**Kick-off: two-inch FPV racing quadcopter**

Indoor racing clubs want a small quadcopter flown by video goggles. They order jointly once a year and repair the craft themselves between heats. We plan for 150 a year.

What it must do:
- Fly under the class limit of 100 g, battery included.
- Give at least three times its weight in thrust, and at least three minutes of racing on a charge.
- Fit a case compartment of 160 x 150 x 55 mm with propellers and antenna on and the battery out.
- Take a 20 N upward knock under the end of any arm.
- Survive storage in a parked car at 60 °C, battery out.
- Stop its motors if the radio link is lost, and stop any motor whose propeller is blocked.
- Show marshals at a glance which end is the nose.

What the clubs already own, and it must accept:
- Three-blade propellers, 51 mm, pressed on a 1.5 mm shaft.
- Two-cell 550 mAh packs, 7.4 V, 30 g, 18 mm wide, 13 mm high and 63 to 66 mm long, with a 60 mm lead and XT30 plug.
- A digital video set: a 30 mm square board with 3 mm holes for M2 grommets on a 25.5 mm square, a 14 mm camera, and a stick antenna 38 mm long.

Handling:
- The pack is changed by hand, without tools, and is shielded from blows. Unplugging it takes a 20 N pull, which must not shift anything on the craft.
- The camera is fixed and must look level when the craft flies 30 to 40 degrees nose down.
- Flight settings are changed over USB with the craft closed and the pack out.
- A pilot can replace any board or motor with hand tools and a soldering iron.

Processes and suppliers are open.

The designer's answer:

**Fitting 30 mm boards between 51 mm propellers**

The 100 g limit and the case set the scale. The pack is 18 mm wide, so with 1 mm walls and room to slide, the body comes to 22 mm. I allow 2 mm from body to blade tip on each side: 22 + 4 + 51 puts the rotors 77 mm apart across the craft. Fore and aft I set 65 mm, which leaves 14 mm between discs.

The video board is wider than the body. Set square, it would open each side wall for 30 mm. Turned 45 degrees, its corners poke out between the front and rear discs through windows 22 mm long. Each board edge also faces an arm to within 5 degrees, so the motor leads run straight. I turn both boards and leave them 0.6 mm to sway on silicone grommets.

The pack could be strapped on top or slung below, but either way the pouch cells take the blows. I put it in a tub under the boards, loaded from behind. The antenna leaves the tail at 19 degrees. Upright, from its root 33 mm above the floor, it would reach 72 mm and miss the case.

**One plate carries the loads**

Separate arms would be cheaper to replace, but each needs a joint. I use one 2 mm plate with four arms 7.5 mm wide, so a broken arm costs a plate. The worst knock lands on the guard's tip, 10 mm beyond the motor axis. At the arm's root that is 20 N x 45 mm over a section modulus of 5 mm³, or 180 MPa. Beside the lightening slot it is 20 N x 30 mm over 3.3 mm³, again 180 MPa. Aluminium 7075-T6 would bear that and take M2 threads, but it weighs 5 g more and would bring the craft to about 102 g. I use carbon cloth in epoxy, which bears some 500 MPa along its fibres. They lie at 45 degrees to the craft's centreline, within 5 degrees of the arms. Our workshop does not cut laminate, so the plate is bought in, routed and drilled. The stack screws pass through plain 2.2 mm holes and are aluminium, which saves 1 g over steel.

The two shells are nylon 12, which at 1.01 g/cm³ against PETG's 1.27 saves 4 g. It has no carbon filling, which would screen the receiver's aerial. At 150 a year they are printed: hollow keels, ribs and grooves would need many slides in a mould. A print service sinters them from powder. Walls are 1 mm, and 1.5 mm round the windows.

Screws would need bosses. Instead, one cable tie round each arm draws both shells onto the plate. If the shells took an arm's whole knock moment, a tie would see 20 x 45 / 24 = 38 N against its 80 N rating. Opening the craft costs four ties.

**Thrust from a 10 mm stator**

Three times 100 g is 0.74 N a rotor. I size for 1.0 N. The ideal power is T^1.5/√(2ρA) = 14 W for a 51 mm disc. At an assumed 55% efficiency that is 26 W, or 5.2 mN m at 48,000 rpm. A 1003 outrunner of 10,000 rpm/V gives 0.95 mN m an ampere: 3.0 mN m steady at 3.2 A and 5.5 peak at 5.8 A. Full thrust is therefore for bursts; steady torque gives about 0.6 N. Drive is direct. Two 1.5 x 4 x 2 mm bearings carry the shaft, and a clip under the lower one takes the thrust.

Four motors at 6 A draw 24 A, within the XT30's 30 A and the pack's 44 A. One flight board carries the processor, gyro and all four speed controllers, with switches rated 12 A. It cuts a motor whose rotor signal is lost, and all four when the link drops. Three 28 AWG leads run to each motor inside the arm's cover, and a 20 AWG pair runs to the tail plug.

**Holding the pack and its plug**

The tub gives 68.5 mm between bulkhead and latch. A 6 mm foam bumper leaves 62.5 mm, so even a 63 mm pack is pressed, and a 66 mm one still fits. The latch is a tongue of the floor, 1.8 mm thick and 27 mm long to its hook. Lowering the hook 3.4 mm strains the root 3 x 1.8 x 3.4 / (2 x 27²) = 1.3%, which nylon 12 bears once, as it yields only at some 4%; how many pack changes the root lasts must be tested. A foam pad under the plate presses the pack down with 2.5 to 3 N.

A thumb slot of 29 x 14.6 mm would bare 3.8 cm² of the pack's belly. The floor there is closed instead, but for an 11 x 8 mm opening under the flight board's USB socket, and the pack is drawn out by its sides.

The XT30 sits in a soft rear mount. Its seat is squeezed 0.35 mm a side, which I estimate holds more than 30 N. The mount has a tenon in the plate, and lips of the upper shell come down behind its flange, so the 20 N pull ends in the shell and plate.

**Soft parts where it hits things**

Motor guards, camera pod, rear mount and tail fin are TPU and hold by stretch. Our printer takes no TPU, so they are moulded. The 600 guards a year suit a tool better than 150 of each of the others; I have not costed the tools, nor TPU sintered by the shells' print service. The motor screws pass through the guards and bear on the plate, because soft plastic under a screw head would creep. The pod sets the camera at 35 degrees and has an air intake above the lens. The fin is a V, 22 mm across, that marks the tail.

**Building and opening it**

Guards and motors go on the plate first, then stack screws, pad, receiver and capacitor. Tape holds the stack screws up until their nuts have caught; then a key holds each head while its nut is tightened. The flight board follows, then the tail with its plug and antenna. All leads to the flight board are soldered from above before the video board and nuts go on. The tub comes up from below and the upper shell, with camera and fin, comes down. Then come ties, propellers and pack. Pulling the propellers and cutting the ties frees the upper shell, and with it off every board can be reached. To take a board out, the lower shell comes off too, so that the key reaches the stack screws.

**Checking against the brief**

- Under 100 g: to be tested. I count 62 g bought parts and pack, 6 g plate, 16 g shells, 8 g soft parts and about 5 g flight board, leads and solder: about 97 g, by estimate. With an aluminium plate, PETG shells and steel stack screws it would be about 107 g. A fuse and a rear cap would add about 1.2 g and bring it to about 98 g, so a whole craft must be weighed.
- Thrust three times weight: to be tested. 4 N against 0.95 N is 4.2 at peak torque, but only about 2.4 at steady torque. To hold three times, the motor must bear about 3.7 mN m steadily; the clubs have yet to say whether bursts are enough.
- Three minutes: to be tested. It allows an 11 A average if the pack is run flat, or about 9 A if a fifth is left in to spare the cells; full throttle at 24 A empties the pack in 1.4 minutes.
- Case: met, 137 x 128 x 47 mm over blades and antenna, in 160 x 150 x 55 mm.
- 20 N knock: the arms hold by calculation, with 180 MPa against some 500; the narrow strips of plate between the front arms and the opening under the boards, the guards and the shells are to be drop-tested.
- 60 °C: to be tested. Nylon 12 melts only near 180 °C but slackens with warmth, so the tied shells and the squeezed TPU seats may relax.
- Motor stops: designed in, to be tested.
- Nose from tail: to be tested with marshals.
- Propellers, packs and video set: met. The motor shafts are 1.5 mm and the 51 mm discs clear the body by 2 mm; the bay is 18.8 mm wide, 16 mm high with 4 mm of foam, and 68.5 mm long with 6 mm; the 30 mm board has a 31 mm square to itself, on M2 posts 25.5 mm apart, the pod takes a 14 mm camera, and the rear mount takes the 38 mm antenna.
- Pack change: to be tried with the nylon latch, with a rear cap, and with the pack drawn out by its sides alone, since the opening in the floor admits no thumb. The craft must be held in the hand, because the latch moves down through the floor.
- Pack shielded: missed. The floor covers its belly but for the USB opening and the slits round the latch, but its rear end is bare above the latch, and the finger notches bare about 0.6 cm² of each side. A snap-on cap must close the rear and the notches; how it grips a tail that is cut away for the fingers, and how it lets the leads out, has to be worked out.
- 20 N unplugging: to be tested, above all after heat.
- Camera: met at 35 degrees, within 30 to 40.
- USB: a slim micro-B plug reaches the flight board through the 11 x 8 mm opening in the floor; to be tried with the clubs' cables. The video board's own socket needs the upper shell off.
- Repair: met, though a motor change means cutting ties, lifting off the video board and soldering.

Other weak spots: the lens stands 0.4 mm proud of the nose, the blades reach far beyond the guards, there is no fuse, and the video board has no heat sink, so it stays at low power until arming. The pod must get a rim that stands above the lens, and the video board's temperature in flight must be measured. The blades can cut, so the flight board does not arm until its switch has been off since plugging in, and races need nets. A short can set the pack alight, so the plug's lead needs a 30 A fuse. That need is missed: the leads in the tail are short and bend over the capacitor, so the type of fuse and a place for it have to be worked out.

The fuse, the rear cap and the pod's rim are not in the model that follows. Before release they must be drawn, the arming lock tested with propellers off, and the fuse tested by itself on a bench load: it must carry 24 A and blow at twice its rating.

design.py (build123d, millimetres) builds the pieces and their assembly, and ends with product, the parts list, where each made piece names the folder of its shop programs. Its other words: bodies: what moves as one, the first standing still; joins: how the copies of a body hold; joints: a tree, each at 0 in the pose drawn; lifted: off the floor for this move; cables: drawn only; order: each copy with the way it comes from, and how far; show: about six seconds of the product at work; in_place: wound, tied or threaded where it sits; limbs: a latch, tab or flap that bends as part of its piece; yearly: how many are made in a year; spec: the ratings, loads, sizes and flows of such a product; drives: what moves each axis; balances: it walks, flies, swims or balances. Part 1 of 2:

FILE: design.py
"""EVO2 Racer: a 2-inch FPV racing quadcopter. The nose points to -x, the left side to -y."""
import functools
import math

from build123d import *


# Rotors
MOTOR_X, MOTOR_Y = 32.5, 38.5
ARM = math.hypot(MOTOR_X, MOTOR_Y)
# name: side along x, side along y, sense (1 is anticlockwise from above), angle of the first blade
ROTORS = {"front left": (-1, -1, -1, -11), "rear left": (1, -1, 1, 194), "rear right": (1, 1, -1, 171), "front right": (-1, 1, 1, 10)}

PLATE_Z, PLATE_T = 18, 2  # carbon cloth in epoxy, its fibres at 45 degrees to x
DECK = PLATE_Z + PLATE_T
ARM_W, PAD_D, PLATE_FILLET = 7.5, 11.6, 1.5
ARM_SLOT, ARM_SLOT_AT = (14, 2.5), 36  # lightens the outer half of each arm
LUG_R = 2.5
TONGUE_X, TONGUE_W = 41.2, 13  # shelf for receiver, capacitor and rear mount
TENON = (2, 7)  # slot in the shelf for the rear mount's tenon
LIGHTEN_D, LIGHTEN_AT = 6, 11.5
SHELF_OPENING, SHELF_OPENING_X = (13, 6), 28.5  # leaves a rail each for receiver and capacitor
SHAFT_HOLE, MOTOR_HOLE, POST_HOLE = 3.2, 1.5, 2.2
STACK_OPENING_D, OPENING_R = 23, 3  # under the boards, for lightness, air and the USB socket; cut off at the battery pad

HALF, WALL, PLAY = 11, 1.0, 0.2
STOUT_WALL, STOUT_X = 1.5, (-17, 36)  # round the windows and under the fin
JAMB_X, JAMB_T = (10, 22), 2.5  # the wall behind each window, where the rear arms meet it
TAIL = 39.5
NOSE_TILT = 35
HOOD_PEAK, HOOD_END = (-27.6, 42.8), -3.8  # x, z of the peak; x where its ridge meets the roof
HOOD_EAVE = (7, 39.7)  # y, z on the nose face
HOOD_HEEL, HOOD_TOE = (-13, 8.2), (-35, 9.6)  # x, y where the hood's side stands on the roof
ROOF_APEX, ROOF_SLOPE = (18.4, 35.8), 4.8
SHOULDER_FRONT, SHOULDER_KNEE, SHOULDER_TAIL = -6, (24, 33.9), 31.5
CREASE_R = 0.8
WINDOW, WINDOW_TOP = 22.1, 31.7  # half diagonal and height of the room in which the boards sway
WINDOW_FOOT, WINDOW_KNEE = (19.3, DECK), (16, 25)  # along the arm, z: relief for the motor leads
LIP, POD_GROOVE = 1.0, 1.6  # rim of nose and tail that holds pod and rear mount, and the groove behind the nose's
CHIN, HEEL, HEEL_RISE = -27.7, 37, 4  # the lower shell's floor, front and rear
TABS_X, TAB_L, TAB_H = (-21, 23), 4, 2  # tabs that locate the upper shell
CHIN_VENTS, CHIN_VENT, CHIN_VENT_Z = (-5, 0, 5), (8, 2.4), 12.6

# Battery bay: the pack lies on two rails, between a padded bulkhead and a latch, and may be 63 to 66 long
PACK, PACK_R, PACK_Z = (64, 18, 13), 2.5, 2
RAIL_W, RIB_RAMP, RIB_LEDGE, RIB_KNEE = 1.4, 4, 6.8, 14.6  # ribs guide the pack, and their ledges let it rise 0.6 at most
BULKHEAD_X, BULKHEAD_T = -31.6, 1.5
BED_SLOT, BED_SLOT_X = (29, 14.6), -10.8  # hollow between the rails, over a closed floor; the latch's slot is as wide
USB_OPENING, USB_OPENING_R = (11, 8), 2  # in that floor, for a slim USB plug when the pack is out
LATCH_ROOT, LATCH_X, LATCH_TIP = 10, 36.9, 45  # x of its root, of its hook's square face and of its ramp's end
LATCH_T, LATCH_HOOK, LATCH_LAND, LATCH_SLIT = 1.8, 3.4, 0.8, 0.6
PACK_X = LATCH_X - PACK[0] / 2
FINGER_NOTCH = [(32, 3), (30, 5), (30, 8), (TAIL, 17.5), (TAIL, 3)]  # x, z in each side wall, where the pack is pinched
# Self-adhesive open-cell polyurethane foam, 20 kPa when squeezed by a quarter: the pad presses with 3 N, the bumper with 2 N
FOAM, FOAM_X = (16, 11, 4), 10
BUMPER, BUMPER_Z = (16, 7.5, 6), 11

# Arm fairings
FAIRING_HALF, FAIRING_END = 5.25, 45.2
# along the arm; height of the side; half width and foot of the ridge; height of its step; height of its crest
FAIRING_ROWS = [(12, 24.8, 3.1, 25.7, 0.6, 32.5), (33.5, 24.6, 2.1, 25.8, 0.4, 26.8), (46, 24.6, 1.9, 25.7, 0.2, 26.1)]
CHANNEL_HALF, COLLAR_R = 2.9, 7.5
GUSSET_END, GUSSET_FALL = (19, 24), 3.2  # blend from a ridge's far flank into the body: where it runs out along the arm, and its fall
SEAM = 0.4
KEEL_ROOT, KEEL_TIP, KEEL_LEAN = (8, 10.8), 14.3, 10  # along the arm and z at the root; z at the tip; lean of the sides
TIE_AT, TIE_TOP, TIE_BOTTOM, TIE_NOTCH = 39.7, 23.3, 17, 1.3
TIE_W, TIE_T, TIE_HEAD = 2.5, 0.9, (3.4, 3.8, 4.4)  # head: out from the arm, along it, high

# Guards, pod, rear mount and fin are TPU, 95 Shore A, and hold by stretch; the shop's printer takes none, so they are moulded
GRIP = 0.15  # how far each of their seats is squeezed
PLUG_GRIP, PLUG_LEAD = 0.35, 0.5  # the XT30's short seat is squeezed further, to hold it while the pack is unplugged; its lead-in
# from the motor's axis outward; half widths below, at the waist and on top; heights of the sole, the waist and the top
GUARD_ROWS = [(-4.9, 5.4, 6.4, 5.7, 16.1, 18.6, 20.8, 22), (0.2, 7.4, 9, 8.1, 16.1, 18.6, 20.8, 22), (2.2, 7.1, 8.8, 7.9, 16.1, 18.6, 20.8, 22),
              (8.4, 3.1, 5.1, 4, 16.9, 19.1, 20.6, 22), (9.9, 2.2, 4.2, 3.2, 17.2, 19.2, 20.5, 21.2)]
GUARD_LIP, GUARD_HOLE = 0.7, 2.9  # lip over the arm's tip, and room for the motor screws' heads
POD_CHEEK, POD_CHEEK_T, POD_EYE, POD_VENT = 7.6, 1.2, 2.5, (7.2, 11.4, 4)  # vent: foot, tip and half width above the lens
POD_FACE, POD_T = LIP - GRIP, POD_GROOVE + 2 * GRIP
MOUNT_GAP, MOUNT_FRONT, MOUNT_END, MOUNT_SPIGOT_TOP = 0.2, 37.1, 43.3, 30.4
MOUNT_CHAMFER = (1.6, 2.4)  # along x, down
MOUNT_VENT, MOUNT_VENT_AT = (7, 1.8), (7.2, 25.2)
FIN_T, FIN_SPLAY, FIN_CANT = 1.2, 8.5, 24.5
FIN_ROOT_T = 2.8  # each blade thickens inward from its leading edge to its root
FIN_OUTLINE = [(0, -0.8), (0, 0.6), (21.2, 12.6), (28.5, 14.1), (29.9, 14), (24.2, 1.1), (20.4, 0.6), (20.4, -0.8)]
FIN_SADDLE, FIN_SADDLE_T = [(0, 0.8), (7.5, 2.3), (21.1, 10)], 1.5
KEY_FROM, KEY_TO, KEY_LEAD, KEY_SLOT, KEY_W, KEY_T = 7.5, 16, 1.5, 3.4, 6.6, 1.3  # T-key that slides into a slot in the roof

# Motor 1003, heights above its mounting face
BELL_D, BELL_FOOT, RING_H, MOTOR_H, RING_T = 13.5, 3.4, 3.8, 9.1, 0.75
SPOKES, SPOKE_W, SPOKE_PHASE, SEAT_D = 6, 1.1, 20, 6.6
STATOR_D, STATOR_H, STATOR_Z, TEETH = 10, 3, 3.7, 9
MAGNETS, AIR_GAP = 12, 0.15
BASE_D, BASE_T, TUBE_D, TUBE_H = 10, 2, 5, 7.3
BEARING_D, BEARING_H, BEARING_Z = 4, 2, (0.9, 5.3)
SHAFT_D, SHAFT_TOP = 1.5, 12.8
MOTOR_PCD, MOTOR_SCREW, MOTOR_SCREW_L = 6.6, 1.4, 4
LEAD_D, LEAD_PITCH, LEAD_OUT = 0.9, 1.05, (-4.6, 1.2)  # 28 AWG silicone leads; x, z where they leave the motor

# Propeller, heights above the foot of its hub
HUB_D, HUB_H, HUB_HOLE, HUB_PCD, BLADES = 9.3, 4.5, 1.9, 5.2, 3
HUB_GRIP = 0.01  # interference on the shaft
# radius; leading edge ahead and high; trailing edge ahead and high; thickness
BLADE_ROWS = [(3.2, 2.3, 3.9, -2.8, 0.6, 0.8), (7, 3.2, 4.6, -4.7, 0.4, 0.8), (10.5, 3.4, 5, -5.3, 0.5, 0.7), (14, 3.4, 5, -4.8, 0.9, 0.65),
              (18, 3, 4.6, -3.6, 1.7, 0.55), (21.5, 2.6, 4.1, -2.8, 2.1, 0.5), (24, 2, 3.5, -2.4, 2.1, 0.4), (25.4, 0.6, 2.8, -2.1, 2.1, 0.35)]

# Board stack: the 25.5 mm whoop pattern, turned 45 degrees
PATTERN, BOARD, BOARD_T, BOARD_HOLE = 25.5, 30, 1.0, 3
FLIGHT_Z, VIDEO_Z, NUT_Z = 22.7, 27, 30.4
FLIGHT_SLOT, VIDEO_SLOT = 2.2, 1.3  # the corner holes are open to the edge
GROMMET_D, GROMMET_CAP_D, GROMMET_JOINT = 4.8, 4.2, 24.4
GROMMET_SQUEEZE = 0.4  # by the plate below and by the nut above
POST, POST_PITCH, POST_L = 2, 0.4, 15
POSTS = [(PATTERN / math.sqrt(2) * x, PATTERN / math.sqrt(2) * y) for x, y in ((0, -1), (1, 0), (0, 1), (-1, 0))]
# In a board's own frame +x looks at the rear right motor and +y at the front right one.
PAD_ROW = 13.5
MOTOR_PADS, MOTOR_PAD_HOLE = (-1.9, 0, 1.9), 0.8  # along each edge
BATTERY_PADS, BATTERY_PAD_HOLE = {"plus": (13.3, -8.2), "minus": (13.3, -5.3)}, 1.7
RECEIVER_PADS = [(x, -PAD_ROW) for x in (4, 5.3, 6.6, 7.9)]
VIDEO_PADS = [(x, -PAD_ROW) for x in (-4.8, -6.1, -7.4, -8.7)]
SCALLOP_R, SCALLOP_DEPTH = 0.5, 0.3  # in the flight board's edges, on each side of its left corner
SCALLOPS = [(x, SCALLOP_DEPTH - SCALLOP_R - BOARD / 2)[::turn] for x, _ in VIDEO_PADS for turn in (1, -1)]
FLIGHT_USB, FLIGHT_USB_AT = (7.5, 2.5, 5), (-1.1, 2.6)  # upright USB micro-B receptacle under the flight board: wide, thick, high
USB, USB_AT = (8.9, 3.2, 7.3), -4.7  # USB-C receptacle: wide, high, deep; along the front left edge
UFL_AT, UFL_H = (-2.7, -13.4), 2.5  # U.FL socket with its plug
CHOKE_AT = (-6.6, -12.4)
SHIELD, SHIELD_AT, SHIELD_H = (15, 15), (2, 1), 1.8
CAMERA_SOCKET_AT, HARNESS_SOCKET_AT = (-3, 11), (-6.75, 9)
HARNESS_LOOP_AT, HARNESS_LOOP_R, HARNESS_BEND_R = (3, -3), 4.5, 3.5  # its spare length between the boards

# Camera, nano size; depths behind the nose face
CAMERA_W, CAMERA_FRONT, CAMERA_BACK, CAMERA_SCREW_AT = 14, 7.6, 14.1, 10.8
CAMERA_SCREW_L, CAMERA_TAP = 5, 4.4
CAMERA_LOOP_AT, CAMERA_LOOP_R = (3, 30.5), 4.2  # x, z and radius of the spare length of its lead
LENS_D, LENS_PROUD, LENS_Z = 9.5, 0.4, 29.5

# Tail: XT30 plug, antenna
XT30, XT30_PITCH, XT30_Z, XT30_FROM, XT30_TO, XT30_CUP = (10.2, 5.2), 5, 23.9, 39.4, 54.4, 3
ANTENNA_AT, ANTENNA_RISE = (41.5, 33), 19
ANTENNA_TUBE_D, ANTENNA_TUBE_L, ANTENNA_STEM_D = 4.4, 11, 2.4
ANTENNA_ROWS = [(11, 2.2), (11.6, 2.7), (19.5, 2.6), (21.5, 1.8), (38, 1.8), (39, 1.2)]  # along it, radius
SLEEVE, SLEEVE_T = 5, 0.25  # heat-shrink over each solder cup
COAX_D = 1.1

# Supply and receiver
PACK_LEAD_AT, PACK_LOOP_X, PACK_LOOP_R = (3.2, 11.5), 42, 7.5  # y, z where the pack's 60 mm leads leave its rear face; their turn, unplugged
PACK_PLUG_AT = (12, 18.2)  # x, y of its plug, which lies beside the body
BALANCE_AT, BALANCE_DIP = (41, -4.5, 10.8), 55
POWER_D, TAIL_D, SIGNAL_D = 1.8, 1.2, 0.6  # 20, 24 and 30 AWG silicone wire
CAPACITOR, CAPACITOR_AT, CAPACITOR_PITCH = (6.3, 7), (22.5, 4.9), 2.5  # diameter, length; x, y of its seal
RECEIVER, RECEIVER_AT = (10, 10, 0.8), (27.5, -3.5)

UP = (Align.CENTER, Align.CENTER, Align.MIN)
DOWN = (Align.CENTER, Align.CENTER, Align.MAX)
FLIP = Rot(180, 0, 0)


def sin(degrees):
    return math.sin(math.radians(degrees))


def cos(degrees):
    return math.cos(math.radians(degrees))


def tan(degrees):
    return math.tan(math.radians(degrees))


def arm_angle(rotor):
    sx, sy = ROTORS[rotor][:2]
    return math.degrees(math.atan2(sy * MOTOR_Y, sx * MOTOR_X))


def nose_x(z):
    return HOOD_PEAK[0] - (HOOD_PEAK[1] - z) * tan(NOSE_TILT)


def roof_z(x):
    return ROOF_APEX[1] - (ROOF_APEX[0] - x) * tan(ROOF_SLOPE)


def both_sides(half):
    """A closed outline from its right half."""
    return [*half, *[(-a, b) for a, b in reversed(half) if a]]


def facet(*corners):
    """The plane through three corners, looking up."""
    a, b, c = map(Vector, corners)
    normal = (b - a).cross(c - a)
    return Plane(a, z_dir=normal if normal.Z > 0 else -normal)


ARMS = [Rot(0, 0, arm_angle(rotor)) for rotor in ROTORS]
MOTORS = [arm * Pos(ARM, 0, DECK) for arm in ARMS]
MOTOR_SCREWS = [(MOTOR_PCD / 2 * cos(a), MOTOR_PCD / 2 * sin(a)) for a in (0, 120, 240)]
NOSE = Plane((nose_x(LENS_Z), 0, LENS_Z), x_dir=(0, -1, 0), z_dir=(-cos(NOSE_TILT), 0, sin(NOSE_TILT)))
TAIL_FALL = math.degrees(math.atan2(SHOULDER_KNEE[1] - SHOULDER_TAIL, TAIL - SHOULDER_KNEE[0]))
RIDGE = Pos(ROOF_APEX[0], 0, ROOF_APEX[1]) * Rot(0, TAIL_FALL, 0)
ANTENNA = Plane((ANTENNA_AT[0], 0, ANTENNA_AT[1]), x_dir=(0, 1, 0), z_dir=(cos(ANTENNA_RISE), 0, sin(ANTENNA_RISE)))
FLIGHT = Pos(0, 0, FLIGHT_Z) * Rot(0, 0, 45)
VIDEO = Pos(0, 0, VIDEO_Z) * Rot(0, 0, 45)


# ---------------------------------------------------------------- frame

@functools.cache
def plate_outline():
    with BuildSketch() as outline:
        RectangleRounded(PATTERN + 2 * LUG_R, PATTERN + 2 * LUG_R, LUG_R, rotation=45)
        RectangleRounded(TONGUE_X, TONGUE_W, LUG_R, align=(Align.MIN, Align.CENTER))
        with Locations(*ARMS):
            Rectangle(ARM, ARM_W, align=(Align.MIN, Align.CENTER))
            with Locations((ARM, 0)):
                Circle(PAD_D / 2)
        face = outline.face()
        fillet([v for v in outline.vertices() if sum(face.is_inside((v.X + 0.1 * cos(a), v.Y + 0.1 * sin(a))) for a in range(5, 360, 10)) > 20], PLATE_FILLET)
    return outline.sketch


def plate_holes():
    """Diameter: the places of the plate's drilled holes."""
    return {MOTOR_HOLE: [tuple((motor * Pos(x, y)).position)[:2] for motor in MOTORS for x, y in MOTOR_SCREWS],
            POST_HOLE: POSTS,
            SHAFT_HOLE: [tuple(motor.position)[:2] for motor in MOTORS]}


def plate_blank():
    """The outline with its openings."""
    with BuildSketch() as opening:
        Circle(STACK_OPENING_D / 2)
        split(bisect_by=Plane.YZ.offset(FOAM_X - FOAM[1] / 2), keep=Keep.BOTTOM)
        fillet(opening.vertices().group_by(Axis.X)[-1], OPENING_R)
    with BuildSketch() as blank:
        add(plate_outline())
        add(opening.sketch, mode=Mode.SUBTRACT)
        with Locations((LIGHTEN_AT, 0)):
            Circle(LIGHTEN_D / 2, mode=Mode.SUBTRACT)
        with Locations(*[arm * Pos(ARM_SLOT_AT, 0) for arm in ARMS]):
            SlotOverall(*ARM_SLOT, mode=Mode.SUBTRACT)
        with Locations((SHELF_OPENING_X, 0)):
            RectangleRounded(*SHELF_OPENING, 2, mode=Mode.SUBTRACT)
        with Locations((MOUNT_FRONT + TENON[0] / 2, 0)):
            RectangleRounded(*TENON, 0.5, mode=Mode.SUBTRACT)
    return blank.sketch


def make_centre_plate():
    with BuildPart() as plate:
        extrude(plate_blank(), amount=PLATE_T)
        for d, places in plate_holes().items():
            with Locations(*places):
                Hole(d / 2)
    return plate.part


def roof_facets():
    """The deck that rises to the apex, and the shoulder and tail facets on each side of it."""
    apex = (ROOF_APEX[0], 0, ROOF_APEX[1])
    front, knee, tail = (SHOULDER_FRONT, roof_z(SHOULDER_FRONT)), SHOULDER_KNEE, (TAIL, SHOULDER_TAIL)
    deck = facet(apex, (front[0], HALF, front[1]), (front[0], -HALF, front[1]))
    return [deck, *[facet(apex, (a[0], y, a[1]), (b[0], y, b[1])) for a, b in ((front, knee), (knee, tail)) for y in (HALF, -HALF)]]


def hood_facets(side):
    peak, end = (HOOD_PEAK[0], 0, HOOD_PEAK[1]), (HOOD_END, 0, roof_z(HOOD_END))
    eave = (nose_x(HOOD_EAVE[1]), side * HOOD_EAVE[0], HOOD_EAVE[1])
    heel, toe = [(x, side * y, roof_z(x)) for x, y in (HOOD_HEEL, HOOD_TOE)]
    return [facet(peak, end, eave), facet(eave, heel, toe)]


@functools.cache
def canopy(inset=0.0, nose=0.0):
    """Spine and hood as one solid. With inset: the room inside, open below and at the tail, which ends nose behind the nose face."""
    past = 1 if inset else 0
    with BuildPart() as hood:
        with Locations((0, 0, WINDOW_TOP - 4)):
            Box(2 * ARM, 2 * (HALF - inset - LIP), HOOD_PEAK[1], align=UP)
        for plane in hood_facets(1) + hood_facets(-1):
            split(bisect_by=plane.offset(-inset), keep=Keep.BOTTOM)
        split(bisect_by=Plane.YZ.offset(HOOD_END + 2), keep=Keep.BOTTOM)
        if not inset:
            fillet([e for e in hood.edges() if e.center().Z > roof_z(0) and e.length > 20 and abs(e.tangent_at().X) > 0.8], CREASE_R)
    with BuildPart() as body:
        with Locations((TAIL + past, 0, DECK - past)):
            Box(2 * ARM, 2 * (HALF - inset), HOOD_PEAK[1], align=(Align.MAX, Align.CENTER, Align.MIN))
        for plane in roof_facets():
            split(bisect_by=plane.offset(-inset), keep=Keep.BOTTOM)
        if not inset:
            fillet([e for e in body.edges() if abs(e.center().Y) > HALF - 0.01 and e.center().Z > DECK + 10 and abs(e.tangent_at().X) > 0.8], CREASE_R)
        add(hood.part)
        split(bisect_by=NOSE.offset(-nose), keep=Keep.BOTTOM)
    return body.part


def nose_section(inset, depth):
    """The room in the nose at that depth behind its face, in the frame of that face."""
    return NOSE.to_local_coords(canopy(inset, depth)).faces().filter_by(Plane.XY)[0]


def pod_rib():
    """The rear wall of the pod's groove, up both sides and over the top; its feet are cut back to lead the pod in."""
    behind = LIP + POD_GROOVE
    with BuildPart() as rib:
        extrude(NOSE * nose_section(WALL / 2, behind), amount=LIP, dir=-NOSE.z_dir)
        extrude(NOSE * nose_section(WALL + LIP, LIP), amount=2 * behind, dir=-NOSE.z_dir, mode=Mode.SUBTRACT)
        split(bisect_by=Plane.XY.offset(DECK), keep=Keep.TOP)
        with BuildSketch(Plane.XZ):
            Polygon(*[(nose_x(z) + depth / cos(NOSE_TILT), z) for depth, z in ((LIP, DECK), (behind + 2 * GRIP, DECK), (behind, DECK + 1))], align=None)
        extrude(amount=HALF, both=True, mode=Mode.SUBTRACT)
    return rib.part


@functools.cache
def upper_fairing():
    """The ridged cover of one arm, along +x, with a collar that clears the bell."""
    with BuildPart() as fairing:
        for along, side, half, foot, step, crest in FAIRING_ROWS:
            with BuildSketch(Plane.YZ.offset(along)):
                Polygon(*both_sides([(FAIRING_HALF, DECK), (FAIRING_HALF, side), (half, foot), (half, foot + step), (0, crest)]), align=None)
        loft(ruled=True)
        split(bisect_by=Plane.YZ.offset(FAIRING_END), keep=Keep.BOTTOM)
        with Locations((ARM, 0, DECK)):
            Cylinder(COLLAR_R, 20, mode=Mode.SUBTRACT)
    return fairing.part


@functools.cache
def wire_channel():
    """The way of the motor leads under a fairing, whose feet press on the arm, and the slot for the tie."""
    inner = FAIRING_HALF - WALL
    with BuildPart() as channel:
        for along, side, half, foot, _, _ in FAIRING_ROWS:
            with BuildSketch(Plane.YZ.offset(along)):
                Polygon(*both_sides([(CHANNEL_HALF, DECK - 1), (CHANNEL_HALF, DECK + WALL), (inner, DECK + 2 * WALL), (inner, side - 0.8 * WALL),
                                     (half - WALL, foot - 0.9 * WALL)]), align=None)
        loft(ruled=True)
        for along, side, half, foot, step, crest in FAIRING_ROWS[:2]:  # toward the body the ridge is hollow and there are no feet
            with BuildSketch(Plane.YZ.offset(along)):
                Polygon(*both_sides([(inner, DECK - 1), (inner, side - 0.8 * WALL), (half - WALL, foot - 0.9 * WALL),
                                     (0, crest - WALL * math.hypot(1, (crest - foot - step) / half))]), align=None)
        loft(ruled=True)
        with Locations((TIE_AT, 0, TIE_TOP)):
            Box(TIE_W + 0.6, 3 * FAIRING_HALF, TIE_T + 0.3, align=UP)
            with GridLocations(1, 2 * FAIRING_HALF, 1, 2):
                Box(TIE_W + 0.6, 2 * TIE_NOTCH, 3, align=UP)
    return channel.part


def gusset(side):
    """Ties a ridge to the body, which lies on that side of the arm."""
    (root, foot, *_, crest), (knee, *_, low) = FAIRING_ROWS[:2]
    with BuildPart() as blend:
        with BuildSketch(Plane.XZ):
            Polygon((root, foot - WALL), (GUSSET_END[1], foot - WALL), (GUSSET_END[0], crest), (root, crest), align=None)
        extrude(amount=FAIRING_HALF - PLAY, dir=(0, side, 0))
        split(bisect_by=facet((root, 0, crest), (knee, 0, low), (root, side * FAIRING_HALF, crest - GUSSET_FALL)).offset(-0.05), keep=Keep.BOTTOM)
    return blend.part


def make_upper_shell():
    with BuildPart() as relief:
        with BuildSketch(Plane.XZ):
            Polygon((FAIRING_ROWS[0][0] - 1, DECK - 1), (WINDOW_FOOT[0], DECK - 1), WINDOW_FOOT, WINDOW_KNEE, (FAIRING_ROWS[0][0] - 1, WINDOW_KNEE[1]), align=None)
        extrude(amount=FAIRING_HALF + 1, dir=(0, -1, 0))
    with BuildPart() as room:
        add(canopy(WALL, LIP))
        with Locations((STOUT_X[0], 0, DECK + TAB_H + 2 * PLAY)):
            Box(STOUT_X[1] - STOUT_X[0], 2 * HALF, HOOD_PEAK[1], align=(Align.MIN, Align.CENTER, Align.MIN), mode=Mode.SUBTRACT)
    window, rib = WINDOW * math.sqrt(2), pod_rib()
    with BuildPart() as shell:
        for arm, (sx, sy, _, _) in zip(ARMS, ROTORS.values()):
            add(arm * upper_fairing())
            add(arm * gusset(-sx * sy))
        Box(window, window, HOOD_PEAK[1], rotation=(0, 0, 45), align=UP, mode=Mode.SUBTRACT)
        add(canopy())
        add(room.part, mode=Mode.SUBTRACT)
        add(canopy(STOUT_WALL, LIP + 1), mode=Mode.SUBTRACT)
        add(canopy(WALL + LIP, -1), mode=Mode.SUBTRACT)
        with Locations(*[(JAMB_X[0], side * (HALF - (JAMB_T + WALL) / 2), FAIRING_ROWS[0][1] - WALL) for side in (1, -1)]):
            Box(JAMB_X[1] - JAMB_X[0], JAMB_T - WALL, SHOULDER_KNEE[1] - FAIRING_ROWS[0][1] + WALL / 2, align=(Align.MIN, Align.CENTER, Align.MIN))
        with Locations(*ARMS):
            add(wire_channel(), mode=Mode.SUBTRACT)
        with Locations((0, 0, WINDOW_TOP)):  # side windows, for the corners of the boards
            Box(window, window, WINDOW_TOP, rotation=(0, 0, 45), align=DOWN, mode=Mode.SUBTRACT)
        for arm, (sx, sy, _, _) in zip(ARMS, ROTORS.values()):
            add(arm * Pos(0, (FAIRING_HALF + 1) * (sx == sy), 0) * relief.part, mode=Mode.SUBTRACT)
        add(rib)
        with Locations(*[(TAIL, side * (HALF - WALL - LIP / 2), DECK) for side in (1, -1)]):  # the tail's lips
            Box(LIP, LIP, MOUNT_SPIGOT_TOP - DECK, align=(Align.MAX, Align.CENTER, Align.MIN))
        with Locations(RIDGE * Pos(KEY_FROM, 0, 0)):  # slot for the fin's key
            Box(TAIL, KEY_SLOT, 4 * WALL, align=(Align.MIN, Align.CENTER, Align.CENTER), mode=Mode.SUBTRACT)
        with Locations((MOUNT_FRONT - PLAY, 0, DECK)):  # notch for the pedestal of the antenna's tube
            Box(TAIL, ANTENNA_TUBE_D + 2 * PLAY, HOOD_PEAK[1], align=(Align.MIN, Align.CENTER, Align.MIN), mode=Mode.SUBTRACT)
    return shell.part


@functools.cache
def lower_fairing():
    """The keel under one arm, along +x: hollow but for a block round the slot for the tie, which bears on the arm."""
    top = DECK - SEAM
    with BuildPart() as keel:
        with BuildSketch(Plane.YZ.offset(KEEL_ROOT[0])):
            Polygon(*both_sides([(FAIRING_HALF - (top - KEEL_ROOT[1]) * tan(KEEL_LEAN), KEEL_ROOT[1]), (FAIRING_HALF, top)]), align=None)
        extrude(amount=FAIRING_END - KEEL_ROOT[0], dir=(1, 0, 0))
        underside = facet((KEEL_ROOT[0], 1, KEEL_ROOT[1]), (KEEL_ROOT[0], -1, KEEL_ROOT[1]), (FAIRING_END, 0, KEEL_TIP))
        split(bisect_by=underside, keep=Keep.TOP)
        block, pocket = TIE_W / 2 + 0.3 + WALL, ARM_W / 2 + PLAY
        rise = (KEEL_TIP - KEEL_ROOT[1]) / (FAIRING_END - KEEL_ROOT[0])
        for hollow in ((KEEL_ROOT[0], TIE_AT - block), (TIE_AT + block, FAIRING_END - WALL)):
            for along in hollow:
                floor = KEEL_ROOT[1] + WALL + rise * (along - KEEL_ROOT[0])
                with BuildSketch(Plane.YZ.offset(along)):
                    Polygon(*both_sides([(pocket - (PLATE_Z - floor) * tan(KEEL_LEAN), floor), (pocket, PLATE_Z), (pocket, DECK)]), align=None)
            loft(ruled=True, mode=Mode.SUBTRACT)
        with Locations((TIE_AT, 0, TIE_BOTTOM)):
            Box(TIE_W + 0.6, 3 * FAIRING_HALF, TIE_T + 0.3, align=DOWN, mode=Mode.SUBTRACT)
    return keel.part


def pack_rib():
    """A rib on the bay's right wall, about x = 0: it guides the pack, rises out of the wall from behind, and ends in a tab inside the upper shell."""
    inner, guide = HALF - WALL, PACK[1] / 2 + 2 * PLAY
    back, tab = inner + WALL / 2, inner - PLAY
    with BuildPart() as rib:
        for x, foot, ledge in ((-TAB_L / 2, guide, RIB_LEDGE), (TAB_L / 2, guide, RIB_LEDGE), (TAB_L / 2 + RIB_RAMP, inner, inner)):
            with BuildSketch(Plane.YZ.offset(x)):
                Polygon((back, WALL), (back, PLATE_Z), (ledge, PLATE_Z), (ledge, RIB_KNEE + guide - RIB_LEDGE), (foot, RIB_KNEE), (foot, WALL), align=None)
        loft(ruled=True)
        with BuildSketch(Plane.YZ):
            Polygon((inner, PLATE_Z), (inner, DECK), (tab, DECK), (tab, DECK + TAB_H - 0.4), (tab - 0.4, DECK + TAB_H), (tab - WALL, DECK + TAB_H), (tab - WALL, PLATE_Z), align=None)
        extrude(amount=TAB_L / 2, both=True)
    return rib.part


def make_lower_shell():
    prow, inner, slot, rib = nose_x(DECK), HALF - WALL, BED_SLOT[1], pack_rib()
    lean = math.degrees(math.atan2(CHIN - prow, DECK))
    chin = Plane((CHIN, 0, 0), x_dir=(-sin(lean), 0, cos(lean)), z_dir=(-cos(lean), 0, -sin(lean)))
    wall_x, ledge, top, hook = CHIN + WALL / cos(lean), prow + 4, PACK_Z + PACK[2], PACK_Z + LATCH_HOOK

    def on_chin(z):
        return wall_x - z * tan(lean), z

    with BuildPart() as shell:
        with BuildSketch(Plane.XZ):
            Polygon((CHIN, 0), (HEEL, 0), (TAIL, HEEL_RISE), (TAIL, DECK), (prow, DECK), align=None)
            Polygon(*FINGER_NOTCH[::-1], align=None, mode=Mode.SUBTRACT)
        extrude(amount=HALF, both=True)
        with Locations(*ARMS):
            add(lower_fairing())
        with BuildSketch(Plane.XZ):  # the pack's bay, open to the rear; the prow is a ledge for the pod
            Polygon(on_chin(WALL), (TAIL + 1, WALL), (TAIL + 1, DECK), (ledge, DECK), on_chin((wall_x - ledge) / tan(lean)), align=None)
        extrude(amount=inner, both=True, mode=Mode.SUBTRACT)
        with BuildSketch(Plane.XY.offset(PLATE_Z)):  # pocket for the plate
            offset(plate_outline(), PLAY)
        extrude(amount=PLATE_T, mode=Mode.SUBTRACT)
        with Locations(*[(x, 0) for x in TABS_X]):
            add(rib)
            add(mirror(rib, Plane.XZ, mode=Mode.PRIVATE))
        with BuildSketch(Plane.XZ):  # bulkhead
            front = BULKHEAD_X - BULKHEAD_T
            Polygon(on_chin((wall_x - BULKHEAD_X) / tan(lean)), (BULKHEAD_X, top), (front, top), on_chin((wall_x - front) / tan(lean)), align=None)
        extrude(amount=inner, both=True)
        with BuildSketch(*[Plane.XZ.offset(side * CHIN_VENTS[-1] / 2) for side in (1, -1)]):  # its gussets, between the vents
            Polygon(on_chin((wall_x - front) / tan(lean)), (front, top), on_chin(top), align=None)
        extrude(amount=WALL / 2, both=True)
        with BuildSketch(Plane.XZ):  # a raised bed, of which the slots leave two rails and the latch's root
            Polygon(on_chin(WALL), (HEEL, WALL), (HEEL - 2, PACK_Z), on_chin(PACK_Z), align=None)
        extrude(amount=slot / 2 + RAIL_W, both=True)
        with BuildSketch(Plane.XY.offset(WALL)):
            with Locations((BED_SLOT_X, 0)):
                SlotOverall(*BED_SLOT)
        extrude(amount=PACK_Z - WALL, mode=Mode.SUBTRACT)
        with BuildSketch():
            with Locations(Rot(0, 0, 45) * Pos(*FLIGHT_USB_AT)):  # under the flight board's socket
                RectangleRounded(*USB_OPENING, USB_OPENING_R)
            with Locations((LATCH_ROOT, 0)):
                Rectangle(TAIL, slot, align=(Align.MIN, Align.CENTER))
        extrude(amount=PACK_Z, mode=Mode.SUBTRACT)
        with BuildSketch(Plane.XZ):  # the latch: the pack rides over its ramp, and a finger on the ramp lets the pack go
            Polygon((LATCH_ROOT, 0), (LATCH_TIP, 0), (LATCH_TIP, LATCH_T), (LATCH_X + LATCH_LAND, hook), (LATCH_X, hook), (LATCH_X, LATCH_T + 0.8),
                    (LATCH_X - 0.8, LATCH_T), (LATCH_ROOT + 1, LATCH_T), (LATCH_ROOT, PACK_Z), align=None)
        extrude(amount=slot / 2 - LATCH_SLIT, both=True)
        with BuildSketch(chin):
            with Locations(*[(CHIN_VENT_Z / cos(lean), y) for y in CHIN_VENTS]):
                SlotOverall(*CHIN_VENT)
        extrude(amount=-1.5 * WALL, mode=Mode.SUBTRACT)
    return shell.part


def guard_room():
    """What the arm's tip and the motor's base take out of a guard."""
    lip = PAD_D / 2 - GUARD_LIP
    with BuildPart() as room:
        with BuildSketch(Plane.XY.offset(-PLATE_T)):
            with Locations((ARMS[0] * Pos(ARM, 0)).inverse()):
                add(plate_outline())
            offset(amount=-GRIP)
            Rectangle(2 * PAD_D, 2 * PAD_D, mode=Mode.INTERSECT)
        extrude(amount=PLATE_T)
        with BuildSketch(Plane.XZ):  # a cone leads the arm in past the lip
            Polygon((0, 0), (lip, 0), (lip, BASE_T / 2), (lip + 2 * GUARD_LIP, 1.5 * BASE_T), (0, 1.5 * BASE_T), align=None)
        revolve(axis=Axis.Z)
        Box(PAD_D, ARM_W - 2 * GRIP, 1.5 * BASE_T, align=(Align.MAX, Align.CENTER, Align.MIN))
    return room.part


def make_motor_guard():
    """A shoe that snaps round the arm's tip, about the middle of the motor's seat, +x outboard. The motor screws pass it and bear on the plate."""
    room = guard_room()
    with BuildPart() as guard:
        for x, below, waist, above, *heights in GUARD_ROWS:
            with BuildSketch(Plane.YZ.offset(x)):
                Polygon(*both_sides([(y, z - DECK) for y, z in zip((below, waist, waist, above), heights)]), align=None)
        loft(ruled=True)
        add(room, mode=Mode.SUBTRACT)
        with Locations(*MOTOR_SCREWS):
            Cylinder(GUARD_HOLE / 2, 3 * PLATE_T, align=DOWN, mode=Mode.SUBTRACT)
    return guard.part


def make_camera_pod():
    """In the frame of the nose face: z looks where the lens looks, y up the slope. Its rim is squeezed in the nose's groove and onto the prow."""
    bore, outline = LENS_D / 2 - GRIP, nose_section(WALL - GRIP, POD_FACE)
    with BuildPart() as pod:
        extrude(outline, amount=POD_T, dir=(0, 0, -1))
        split(bisect_by=Plane(NOSE.location.inverse() * Pos(0, 0, DECK - GRIP)), keep=Keep.TOP)
        with Locations((0, 0, -POD_FACE)):  # ring that grips the lens and stops the camera
            Cylinder(bore + POD_GROOVE, CAMERA_FRONT - POD_FACE, align=DOWN)
        for side in (1, -1):
            with BuildSketch(Plane.YZ.offset(side * (CAMERA_W + POD_CHEEK_T) / 2)):
                Polygon((-POD_CHEEK / 2, -POD_FACE), (-POD_EYE, -CAMERA_SCREW_AT), (POD_EYE, -CAMERA_SCREW_AT), (POD_CHEEK / 2, -POD_FACE), align=None)
                with Locations((0, -CAMERA_SCREW_AT)):
                    Circle(POD_EYE)
                    Circle(POST / 2 + PLAY / 2, mode=Mode.SUBTRACT)
            extrude(amount=POD_CHEEK_T / 2, both=True)
        with Locations(Pos(0, 0, -CAMERA_FRONT) * FLIP):
            CounterSinkHole(bore, bore + 0.4, CAMERA_FRONT, counter_sink_angle=90)
        with BuildSketch():  # intake for the air that cools the boards
            Polygon(*both_sides([(POD_VENT[2], POD_VENT[0]), (POD_VENT[2], POD_VENT[1] - 1.8), (0, POD_VENT[1])]), align=None)
        extrude(amount=-CAMERA_FRONT, mode=Mode.SUBTRACT)
    return pod.part


def xt30_section(grow=0.0):
    """The XT30's outline, keyed by two chamfered corners."""
    with BuildSketch() as section:
        Rectangle(XT30[0] + 2 * grow, XT30[1] + 2 * grow)
        chamfer(section.vertices().group_by(Axis.X)[-1], 1.4)
        fillet(section.vertices(), 0.5)
    return section.sketch


def mount_openings():
    """Along x through the rear mount: the plug's seat with a shoulder in front and a lead-in behind, the way for its sleeved leads, and two vents."""
    with BuildPart() as openings:
        with BuildSketch(Plane.YZ.offset(XT30_FROM)):
            with Locations((0, XT30_Z)):
                add(xt30_section(-PLUG_GRIP))
        extrude(amount=XT30_TO - XT30_FROM)
        for x, grow in ((MOUNT_END - PLUG_LEAD, -PLUG_GRIP), (MOUNT_END, PLUG_LEAD - PLUG_GRIP)):
            with BuildSketch(Plane.YZ.offset(x)):
                with Locations((0, XT30_Z)):
                    add(xt30_section(grow))
        loft(ruled=True)
        with BuildSketch(Plane.YZ.offset(MOUNT_FRONT)):
            with Locations((0, XT30_Z)):
                SlotOverall(XT30_PITCH + 3.4, 3.4)
            with Locations(*[(side * MOUNT_VENT_AT[0], MOUNT_VENT_AT[1]) for side in (1, -1)]):
                SlotOverall(*MOUNT_VENT, rotation=90)
        extrude(amount=XT30_TO - MOUNT_FRONT)
    return openings.part


def mount_blank():
    """The rear mount before its antenna's tube is bored."""
    front, flange, neck, openings = TAIL + MOUNT_GAP, TAIL - LIP + GRIP, HALF - WALL - LIP + GRIP, mount_openings()
    with BuildPart() as mount:
        with Locations((front, 0, DECK)):
            Box(MOUNT_END - front, 2 * HALF, HOOD_PEAK[1], align=(Align.MIN, Align.CENTER, Align.MIN))
        for plane in roof_facets()[-2:]:
            split(bisect_by=plane.offset(0.3), keep=Keep.BOTTOM)
        brow = (MOUNT_END - MOUNT_CHAMFER[0], 0, SHOULDER_TAIL + 1)
        split(bisect_by=Plane(brow, z_dir=(MOUNT_CHAMFER[1], 0, MOUNT_CHAMFER[0])), keep=Keep.BOTTOM)
        chamfer([e for e in mount.edges().filter_by(Axis.Z) if e.center().X > front + 1], 0.8)
        for start, end, half in ((MOUNT_FRONT, flange, HALF - WALL - PLAY), (flange, front, neck)):  # the tail's lips come down behind the flange and squeeze the neck
            with BuildSketch(Plane.YZ.offset(start)):
                Polygon(*both_sides([(half, DECK), (half, MOUNT_SPIGOT_TOP - 1), (neck - 0.5, MOUNT_SPIGOT_TOP)]), align=None)
            extrude(amount=end - start, dir=(1, 0, 0))
        with Locations((MOUNT_FRONT, 0, DECK)):  # tenon into the plate
            Box(TENON[0], TENON[1] + 2 * GRIP, PLATE_T, align=(Align.MIN, Align.CENTER, Align.MAX))
        chamfer(mount.edges().group_by(Axis.Z)[0], 0.4)
        with BuildSketch(Plane.XZ):  # pedestal under the antenna's tube
            top = [(x, ANTENNA_AT[1] + (x - ANTENNA_AT[0]) * tan(ANTENNA_RISE) - 2 * PLAY) for x in (MOUNT_END, MOUNT_FRONT)]
            Polygon((MOUNT_FRONT, XT30_Z), (MOUNT_END, XT30_Z), *top, align=None)
        extrude(amount=ANTENNA_TUBE_D / 2 - 0.1, both=True)
        with Locations(ANTENNA.offset(-0.9)):
            Cylinder(ANTENNA_TUBE_D / 2, ANTENNA_TUBE_L + 0.9, align=UP)
        add(openings, mode=Mode.SUBTRACT)
    return mount.part


def make_rear_mount():
    blank = mount_blank()
    with BuildPart() as mount:
        add(blank)
        with Locations(ANTENNA.offset(ANTENNA_TUBE_L)):  # the tube stretches over the U.FL plug, grips the stem and bends with it
            Hole(ANTENNA_STEM_D / 2 - GRIP)
    return mount.part


def fin_seat():
    """All that lies under the tail's roof, in the frame of its ridge."""
    with BuildPart() as roof:
        Box(3 * TAIL, 2 * TAIL, TAIL)
        for plane in roof_facets()[-2:]:
            split(bisect_by=Plane(RIDGE.inverse() * plane.location), keep=Keep.BOTTOM)
    return roof.part


def make_tail_fin():
    """In the frame of the roof's ridge, from its apex."""
    length, normal, roof = FIN_SADDLE[-1][0], Plane(RIDGE.inverse() * roof_facets()[-1].location).z_dir, fin_seat()
    fall = abs(normal.Y / normal.Z)
    with BuildPart() as blade:
        with BuildSketch():
            Polygon(*FIN_OUTLINE[::-1], align=None)
        extrude(amount=-2 * FIN_ROOT_T)
        split(bisect_by=facet((*FIN_OUTLINE[1], -FIN_T), (*FIN_OUTLINE[2], -FIN_T), (*FIN_OUTLINE[-2], -FIN_ROOT_T)), keep=Keep.TOP)
    with BuildPart() as fin:
        with BuildSketch(Plane.XY.offset(-2)):
            Polygon(*[(x, -y) for x, y in FIN_SADDLE], (length, 0), (0, 0), align=None)
        extrude(amount=4)
        add(Pos(0, 0, FIN_SADDLE_T) * roof, mode=Mode.INTERSECT)
        add(Pos(0, -FIN_SADDLE[0][1], 0) * Rot(0, 0, -FIN_SPLAY) * Rot(90 + FIN_CANT, 0, 0) * blade.part)
        split(bisect_by=Plane.XZ, keep=Keep.TOP)
        mirror(about=Plane.XZ)
        add(roof, mode=Mode.SUBTRACT)
        with Locations((length, 0, 0)):  # room for the antenna's tube, which keeps the fin from sliding out
            Box(length, ANTENNA_TUBE_D + 2 * PLAY, 2 * HALF, align=(Align.MIN, Align.CENTER, Align.CENTER), mode=Mode.SUBTRACT)
        for x, grip in ((KEY_FROM, -GRIP), (KEY_FROM + KEY_LEAD, GRIP), (KEY_TO, GRIP)):  # the key, tapered in front, pinches the roof against the saddle
            neck, under = KEY_SLOT / 2 + grip, STOUT_WALL * math.hypot(1, fall) - grip
            with BuildSketch(Plane.YZ.offset(x)):
                Polygon(*both_sides([(KEY_W / 2, -STOUT_WALL - KEY_T - fall * KEY_W / 2), (KEY_W / 2, -under - fall * KEY_W / 2), (neck, -under - fall * neck), (neck, 0.5)]), align=None)
        loft(ruled=True)
        with Locations((KEY_TO, 0, 0)):  # groove for the antenna's lead
            Box(length, COAX_D + PLAY, COAX_D, align=(Align.MIN, Align.CENTER, Align.CENTER), mode=Mode.SUBTRACT)
    return fin.part


def make_battery_pad():
    with BuildPart() as pad:
        with BuildSketch():
            SlotOverall(FOAM[0], FOAM[1])
        extrude(amount=FOAM[2])
    return pad.part


def make_pack_bumper():
    with BuildPart() as bumper:
        with BuildSketch():
            RectangleRounded(BUMPER[0], BUMPER[1], 1.5)
        extrude(amount=BUMPER[2])
    return bumper.part


def make_cable_tie():
    """Closed round an arm that runs along x; the head is on +y."""
    top, knee = DECK - SEAM, FAIRING_HALF - (DECK - SEAM - TIE_BOTTOM) * tan(KEEL_LEAN)
    with BuildPart() as tie:
        with BuildSketch(Plane.YZ):
            bundle = Polygon(*both_sides([(knee, TIE_BOTTOM), (FAIRING_HALF, top), (FAIRING_HALF, TIE_TOP)]), align=None)
            offset(amount=TIE_T)
            add(bundle, mode=Mode.SUBTRACT)
        extrude(amount=TIE_W / 2, both=True)
        out, along, high = TIE_HEAD
        with BuildSketch(Plane.XZ.offset(-FAIRING_HALF - TIE_T / 2)):
            with Locations((0, TIE_BOTTOM - TIE_T - 0.6)):
                RectangleRounded(along, high, 0.6, align=(Align.CENTER, Align.MIN))
        extrude(amount=-out - TIE_T / 2)
        fillet(tie.faces().sort_by(Axis.Y)[-1].edges(), 0.3)
        with Locations((0, FAIRING_HALF + TIE_T + out, TIE_BOTTOM)):  # the pawl's window, above the cut tail
            Box(TIE_W - 0.3, out, 2, align=UP, mode=Mode.SUBTRACT)
            Box(TIE_W - 0.3, TIE_T, TIE_T, align=DOWN)
    return tie.part


# ---------------------------------------------------------------- motor and propeller

def make_motor_base():
    with BuildPart() as base:
        with BuildSketch():
            Circle(BASE_D / 2)
            with PolarLocations(BASE_D / 2 + 0.6, 3, 60):  # air inlets; the leads leave through the inboard one
                Circle(2.4, mode=Mode.SUBTRACT)
            with Locations(*MOTOR_SCREWS):
                Circle(MOTOR_SCREW / 2, mode=Mode.SUBTRACT)
        extrude(amount=BASE_T)
        Cylinder(TUBE_D / 2, TUBE_H, align=UP)
        Hole(BEARING_D / 2 - 0.4)
        Cylinder(BEARING_D / 2, BEARING_Z[0] + BEARING_H, align=UP, mode=Mode.SUBTRACT)
        with Locations((0, 0, BEARING_Z[1])):
            Cylinder(BEARING_D / 2, BEARING_H, align=UP, mode=Mode.SUBTRACT)
    return base.part


def make_motor_stator():
    with BuildPart() as stator:
        with BuildSketch(Plane.XY.offset(STATOR_Z)):
            Circle(STATOR_D / 2)
            Circle(STATOR_D / 2 - 0.4, mode=Mode.SUBTRACT)
            with PolarLocations(STATOR_D / 2, TEETH, 180 / TEETH):
                Rectangle(1.5, 0.7, mode=Mode.SUBTRACT)
            with PolarLocations(0, TEETH):
                Rectangle(STATOR_D / 2 - 0.2, 0.8, align=(Align.MIN, Align.CENTER))
            Circle(TUBE_D / 2 + 0.45)
            Circle(TUBE_D / 2, mode=Mode.SUBTRACT)
        extrude(amount=STATOR_H)
    return stator.part


def make_motor_winding():
    """Nine coils on the ring of their end connections, with the splice to the three leads."""
    inner, foot = TUBE_D / 2 + 0.55, STATOR_Z - 0.8
    with BuildPart() as coil:
        with BuildSketch(Plane.YZ.offset(inner)):
            with Locations((0, STATOR_Z + STATOR_H / 2)):
                RectangleRounded(2.1, STATOR_H + 1.7, 0.9)
                Rectangle(0.8, STATOR_H, mode=Mode.SUBTRACT)
        extrude(amount=1.4)
    with BuildPart() as winding:
        with PolarLocations(0, TEETH):
            add(coil.part)
        with BuildSketch(Plane.XY.offset(foot - 0.3)):
            Circle(inner + 1)
            Circle(inner + 0.3, mode=Mode.SUBTRACT)
        extrude(amount=0.5)
        with Locations(*[(LEAD_OUT[0] + 0.7, k * LEAD_PITCH, LEAD_OUT[1] - 0.3) for k in (-1, 0, 1)]):
            Cylinder(0.3, foot - LEAD_OUT[1] + 0.15, align=UP)
    return winding.part


def make_motor_bearing():
    """681X-ZZ, 1.5 x 4 x 2, with its shields sunk between the rings."""
    with BuildPart() as bearing:
        Cylinder(BEARING_D / 2, BEARING_H, align=UP)
        Hole(SHAFT_D / 2 + 0.02)
        with BuildSketch(Plane.XY, Plane.XY.offset(BEARING_H)):
            Circle(BEARING_D / 2 - 0.35)
            Circle(SHAFT_D / 2 + 0.35, mode=Mode.SUBTRACT)
        extrude(amount=0.15, both=True, mode=Mode.SUBTRACT)
    return bearing.part


def make_motor_shaft():
    with BuildPart() as shaft:
        with Locations((0, 0, 0.1)):
            Cylinder(SHAFT_D / 2, SHAFT_TOP - 0.1, align=UP)
        chamfer(shaft.edges().filter_by(GeomType.CIRCLE), 0.1)
        with BuildSketch(Plane.XY.offset(BEARING_Z[0] - 0.55)):  # groove for the clip
            Circle(SHAFT_D)
            Circle(SHAFT_D / 2 - 0.15, mode=Mode.SUBTRACT)
        extrude(amount=0.3, mode=Mode.SUBTRACT)
    return shaft.part


def make_motor_clip():
    with BuildPart() as clip:
        with BuildSketch(Plane.XY.offset(BEARING_Z[0] - 0.55)):
            Circle(1.4)
            Circle(SHAFT_D / 2 - 0.15, mode=Mode.SUBTRACT)
            Rectangle(2, 0.9, align=(Align.MIN, Align.CENTER), mode=Mode.SUBTRACT)
        extrude(amount=0.3)
    return clip.part


def make_motor_washer():
    with BuildPart() as washer:
        with BuildSketch():
            Circle(1.1)
            Circle(SHAFT_D / 2, mode=Mode.SUBTRACT)
        extrude(amount=0.2)
    return washer.part


def make_motor_ring():
    with BuildPart() as ring:
        with BuildSketch(Plane.XY.offset(BELL_FOOT)):
            Circle(BELL_D / 2)
            Circle(BELL_D / 2 - RING_T, mode=Mode.SUBTRACT)
        extrude(amount=RING_H)
        chamfer(ring.edges().filter_by(GeomType.CIRCLE).group_by(SortBy.RADIUS)[-1], 0.15)
    return ring.part


def make_motor_magnets():
    """Twelve arcs on their bed of glue."""
    with BuildPart() as magnets:
        with BuildSketch(Plane.XY.offset(STATOR_Z)):
            Circle(BELL_D / 2 - RING_T)
            Circle(STATOR_D / 2 + AIR_GAP, mode=Mode.SUBTRACT)
            with PolarLocations(STATOR_D / 2, MAGNETS):
                Rectangle(1.6, 0.4, mode=Mode.SUBTRACT)
        extrude(amount=STATOR_H)
    return magnets.part

def make_motor_bell():
    """The spoked top, pressed into the ring and onto the shaft."""
    rim, bore, boss = BELL_FOOT + RING_H, BELL_D / 2 - RING_T, TUBE_H + 0.25
    with BuildPart() as bell:
        with BuildSketch(Plane.XZ):
            Polygon((SHAFT_D / 2, boss), (1.5, boss), (2, rim + 0.8), (bore - 1, rim + 0.7), (bore - 0.5, rim), (bore - 0.5, STATOR_Z + STATOR_H), (bore, STATOR_Z + STATOR_H), (bore, rim),
                    (BELL_D / 2 - 0.15, rim), (bore, rim + 1.3), (SEAT_D / 2 + 0.8, MOTOR_H - 0.2), (SEAT_D / 2, MOTOR_H), (SHAFT_D / 2, MOTOR_H), align=None)
        revolve(axis=Axis.Z)
        with BuildSketch(Plane.XY.offset(rim)):
            Circle(BELL_D)
            RegularPolygon(SEAT_D / 2 + 0.4, SPOKES, rotation=SPOKE_PHASE, mode=Mode.SUBTRACT)
            with PolarLocations(0, SPOKES, SPOKE_PHASE):
                Rectangle(BELL_D, SPOKE_W, align=(Align.MIN, Align.CENTER), mode=Mode.SUBTRACT)
            with PolarLocations(SEAT_D / 2, SPOKES, SPOKE_PHASE):  # each spoke flares into the boss
                Rectangle(2.9, 2.9, rotation=45, mode=Mode.SUBTRACT)
        extrude(amount=MOTOR_H, mode=Mode.SUBTRACT)
    return bell.part


def blade_section(radius, lead, lead_z, trail, trail_z, thick):
    """A cambered aerofoil across x."""
    a, b = Vector(radius, lead, lead_z), Vector(radius, trail, trail_z)
    up = Vector(1, 0, 0).cross(a - b).normalized()
    camber = 0.04 * (a - b).length
    back, belly = [[a + (b - a) * f + up * (camber * 4 * f * (1 - f) + way * thick / 2 * full) for f, full in ((0, 0.3), (0.3, 1), (0.65, 0.75), (1, 0.25))] for way in (1, -1)]
    return Face(Wire([Edge.make_spline(back), Edge.make_line(back[-1], belly[-1]), Edge.make_spline(belly[::-1]), Edge.make_line(belly[0], back[0])]))


@functools.cache
def make_propeller_ccw():
    with BuildPart() as blade:
        loft([blade_section(*row) for row in BLADE_ROWS])
    with BuildPart() as propeller:
        Cylinder(HUB_D / 2, HUB_H, rotation=(0, 0, 60), align=UP)
        with PolarLocations(0, BLADES):
            add(blade.part)
        Hole((SHAFT_D - HUB_GRIP) / 2)
        with PolarLocations(HUB_PCD / 2, 4, -4):
            Hole(HUB_HOLE / 2)
    return propeller.part


def make_propeller_cw():
    with BuildPart() as propeller:
        add(mirror(make_propeller_ccw(), Plane.XZ, mode=Mode.PRIVATE))
    return propeller.part


# ---------------------------------------------------------------- boards and their posts

def board_outline(slot):
    with BuildSketch() as outline:
        Rectangle(BOARD, BOARD)
        with PolarLocations(PATTERN / math.sqrt(2), 4, 45):
            Circle(BOARD_HOLE / 2, mode=Mode.SUBTRACT)
            Rectangle(BOARD_HOLE * 2, slot, align=(Align.MIN, Align.CENTER), mode=Mode.SUBTRACT)
            with Locations((2.2, 0)):
                Rectangle(BOARD_HOLE, BOARD_HOLE * 2, align=(Align.MIN, Align.CENTER), mode=Mode.SUBTRACT)
    return outline.sketch


def motor_pads(quarter):
    """The three phase pads on the edge that lies so many quarter turns from +x."""
    return [tuple((Rot(0, 0, 90 * quarter) * Pos(PAD_ROW, along)).position)[:2] for along in MOTOR_PADS]


def flight_outline():
    with BuildSketch() as outline:
        add(board_outline(FLIGHT_SLOT))
        with Locations(*SCALLOPS):
            Circle(SCALLOP_R, mode=Mode.SUBTRACT)
    return outline.sketch


def make_flight_board():
    with BuildPart() as board:
        extrude(flight_outline(), amount=BOARD_T)
        with Locations(*[pad for quarter in range(4) for pad in motor_pads(quarter)]):
            Hole(MOTOR_PAD_HOLE / 2)
        with Locations(*BATTERY_PADS.values()):
            Hole(BATTERY_PAD_HOLE / 2)
    return board.part


def make_flight_usb_socket():
    """USB micro-B, its mouth toward -z, on the solder feet of its shell. Its wide side and its tails lie toward +y, and pin 1 toward +x."""
    wide, thick, high = FLIGHT_USB
    with BuildPart() as socket:
        with BuildSketch():
            Rectangle(wide, thick)
            chamfer(vertices().group_by(Axis.Y)[0], 0.9)
        extrude(amount=-high)
        with BuildSketch(Plane.XY.offset(-high)):
            Rectangle(6.9, 1.85)
            chamfer(vertices().group_by(Axis.Y)[0], 0.75)
            with Locations((0, 0.3)):  # the tongue
                Rectangle(5, 0.6, mode=Mode.SUBTRACT)
        extrude(amount=3.5, mode=Mode.SUBTRACT)
        Box(wide + 1.4, 1.6, 0.3, align=DOWN)
    return socket.part


def make_video_board():
    with BuildPart() as board:
        extrude(board_outline(VIDEO_SLOT), amount=BOARD_T)
        with Locations((0, 0, BOARD_T)):
            with Locations((CHOKE_AT[0] - 0.4, -BOARD / 2 + 0.6)):  # a row of chip resistors along the edge
                with GridLocations(0.8, 1, 7, 1):
                    Box(0.45, 0.8, 0.35, align=UP)
            with Locations((6, -11), (12, 3), (6, 12), (-11, 4)):  # converters and memory
                Box(3, 3, 0.8, align=UP)
        with Locations((4, 3, 0)):  # the radio's chips
            Box(9, 9, 0.8, align=DOWN)
        with Locations((-BOARD / 2 + 1.6, USB_AT - 3.6, 0)):  # a coil under the USB socket
            Box(2, 2.5, 1.2, align=DOWN)
    return board.part


def make_video_shield():
    with BuildPart() as shield:
        with BuildSketch(Plane.XY.offset(BOARD_T)):
            with Locations(SHIELD_AT):
                RectangleRounded(*SHIELD, 1)
        extrude(amount=SHIELD_H)
        chamfer(shield.faces().sort_by(Axis.Z)[-1].edges(), 0.3)
    return shield.part


def make_video_usb_socket():
    wide, high, deep = USB
    mouth = Plane((-BOARD / 2, USB_AT, BOARD_T + high / 2), x_dir=(0, 1, 0), z_dir=(1, 0, 0))
    with BuildPart() as socket:
        with BuildSketch(mouth):
            RectangleRounded(wide, high, 1.2)
        extrude(amount=deep)
        with BuildSketch(mouth):
            RectangleRounded(wide - 0.6, high - 0.6, 0.9)
        extrude(amount=deep - 1.1, mode=Mode.SUBTRACT)
        with Locations(mouth.offset(1.2)):  # the tongue
            Box(6.7, 0.7, deep - 1.5, align=UP)
        with Locations(*[(-BOARD / 2 + 3, USB_AT + side * 2, BOARD_T + high) for side in (1, -1)]):  # pressed latches
            Box(2.4, 0.9, 0.25, mode=Mode.SUBTRACT)
    return socket.part


def make_video_aerial_socket():
    with BuildPart() as socket:
        with Locations((*UFL_AT, BOARD_T)):
            Box(2.6, 2.6, 0.4, align=UP)
            Cylinder(1, UFL_H, align=UP)
            with Locations((0.0, 0.0, UFL_H - 0.6)):  # the plug's crimp looks along the coaxial lead
                Box(2.4, 1.4, 1.2, rotation=(0, 0, 45), align=(Align.MIN, Align.CENTER, Align.CENTER))
    return socket.part


def make_video_choke():
    with BuildPart() as choke:
        with Locations((*CHOKE_AT, BOARD_T)):
            Cylinder(1.7, 2, align=UP)
        fillet(choke.edges().sort_by(Axis.Z)[-1], 1.3)
    return choke.part


def make_video_camera_socket():
    """The camera's keyed 20-way plug in its socket."""
    with BuildPart() as socket:
        with Locations((*CAMERA_SOCKET_AT, BOARD_T)):
            Box(8, 3, 1.6, align=UP)
        chamfer(socket.edges().filter_by(Axis.Z).group_by(Axis.Y)[0], 0.5)
    return socket.part


def make_video_harness_socket():
    """A keyed 4-way plug in its low socket, under the board."""
    with BuildPart() as socket:
        with Locations((*HARNESS_SOCKET_AT, 0)):
            Box(5.4, 3.4, 1.6, align=DOWN)
        chamfer(socket.edges().filter_by(Axis.Y).group_by(Axis.Z)[0], 0.4)
    return socket.part


def grommet(below, above, cap):
    """A silicone bobbin whose waist takes a board."""
    with BuildPart() as bobbin:
        Cylinder(GROMMET_D / 2, below, align=UP)
        with Locations((0, 0, below + BOARD_T)):
            Cylinder(cap / 2, above, align=UP)
        fillet(bobbin.edges().filter_by(GeomType.CIRCLE), 0.25)
        Cylinder(BOARD_HOLE / 2, below + BOARD_T + above, align=UP)
        Hole(POST / 2 + 0.02)
    return bobbin.part


def make_flight_grommet():
    return grommet(FLIGHT_Z - DECK + GROMMET_SQUEEZE, GROMMET_JOINT - FLIGHT_Z - BOARD_T, GROMMET_D)


def make_video_grommet():
    return grommet(VIDEO_Z - GROMMET_JOINT, NUT_Z - VIDEO_Z - BOARD_T + GROMMET_SQUEEZE, GROMMET_CAP_D)


def screw(d, length, head_d, head_h, key):
    """A button head screw with a hexagon socket."""
    with BuildPart() as bolt:
        Cylinder(head_d / 2, head_h, align=UP)
        fillet(bolt.edges().sort_by(Axis.Z)[-1], 0.65 * head_h)
        Cylinder(d / 2, length, align=DOWN)
        chamfer(bolt.edges().sort_by(Axis.Z)[0], 0.12 * d)
        with BuildSketch(Plane.XY.offset(head_h)):
            RegularPolygon(key / 2, 6, major_radius=False)
        extrude(amount=-0.65 * head_h, mode=Mode.SUBTRACT)
    return bolt.part


def make_stack_screw():
    return screw(POST, POST_L, 3.6, 1.3, 1.3)


def make_motor_screw():
    return screw(MOTOR_SCREW, MOTOR_SCREW_L, 2.5, 0.8, 0.9)


def make_camera_screw():
    return screw(POST, CAMERA_SCREW_L, 3.6, 1.3, 1.3)


def make_stack_nut():
    with BuildPart() as nut:
        with BuildSketch():
            RegularPolygon(2, 6, major_radius=False)
        extrude(amount=1.6)
        with BuildSketch(Plane.XZ):
            Polygon((POST / 2, 0), (2, 0), (2.4, 0.25), (2.4, 1.35), (2, 1.6), (POST / 2, 1.6), align=None)
        revolve(axis=Axis.Z, mode=Mode.INTERSECT)
    return nut.part
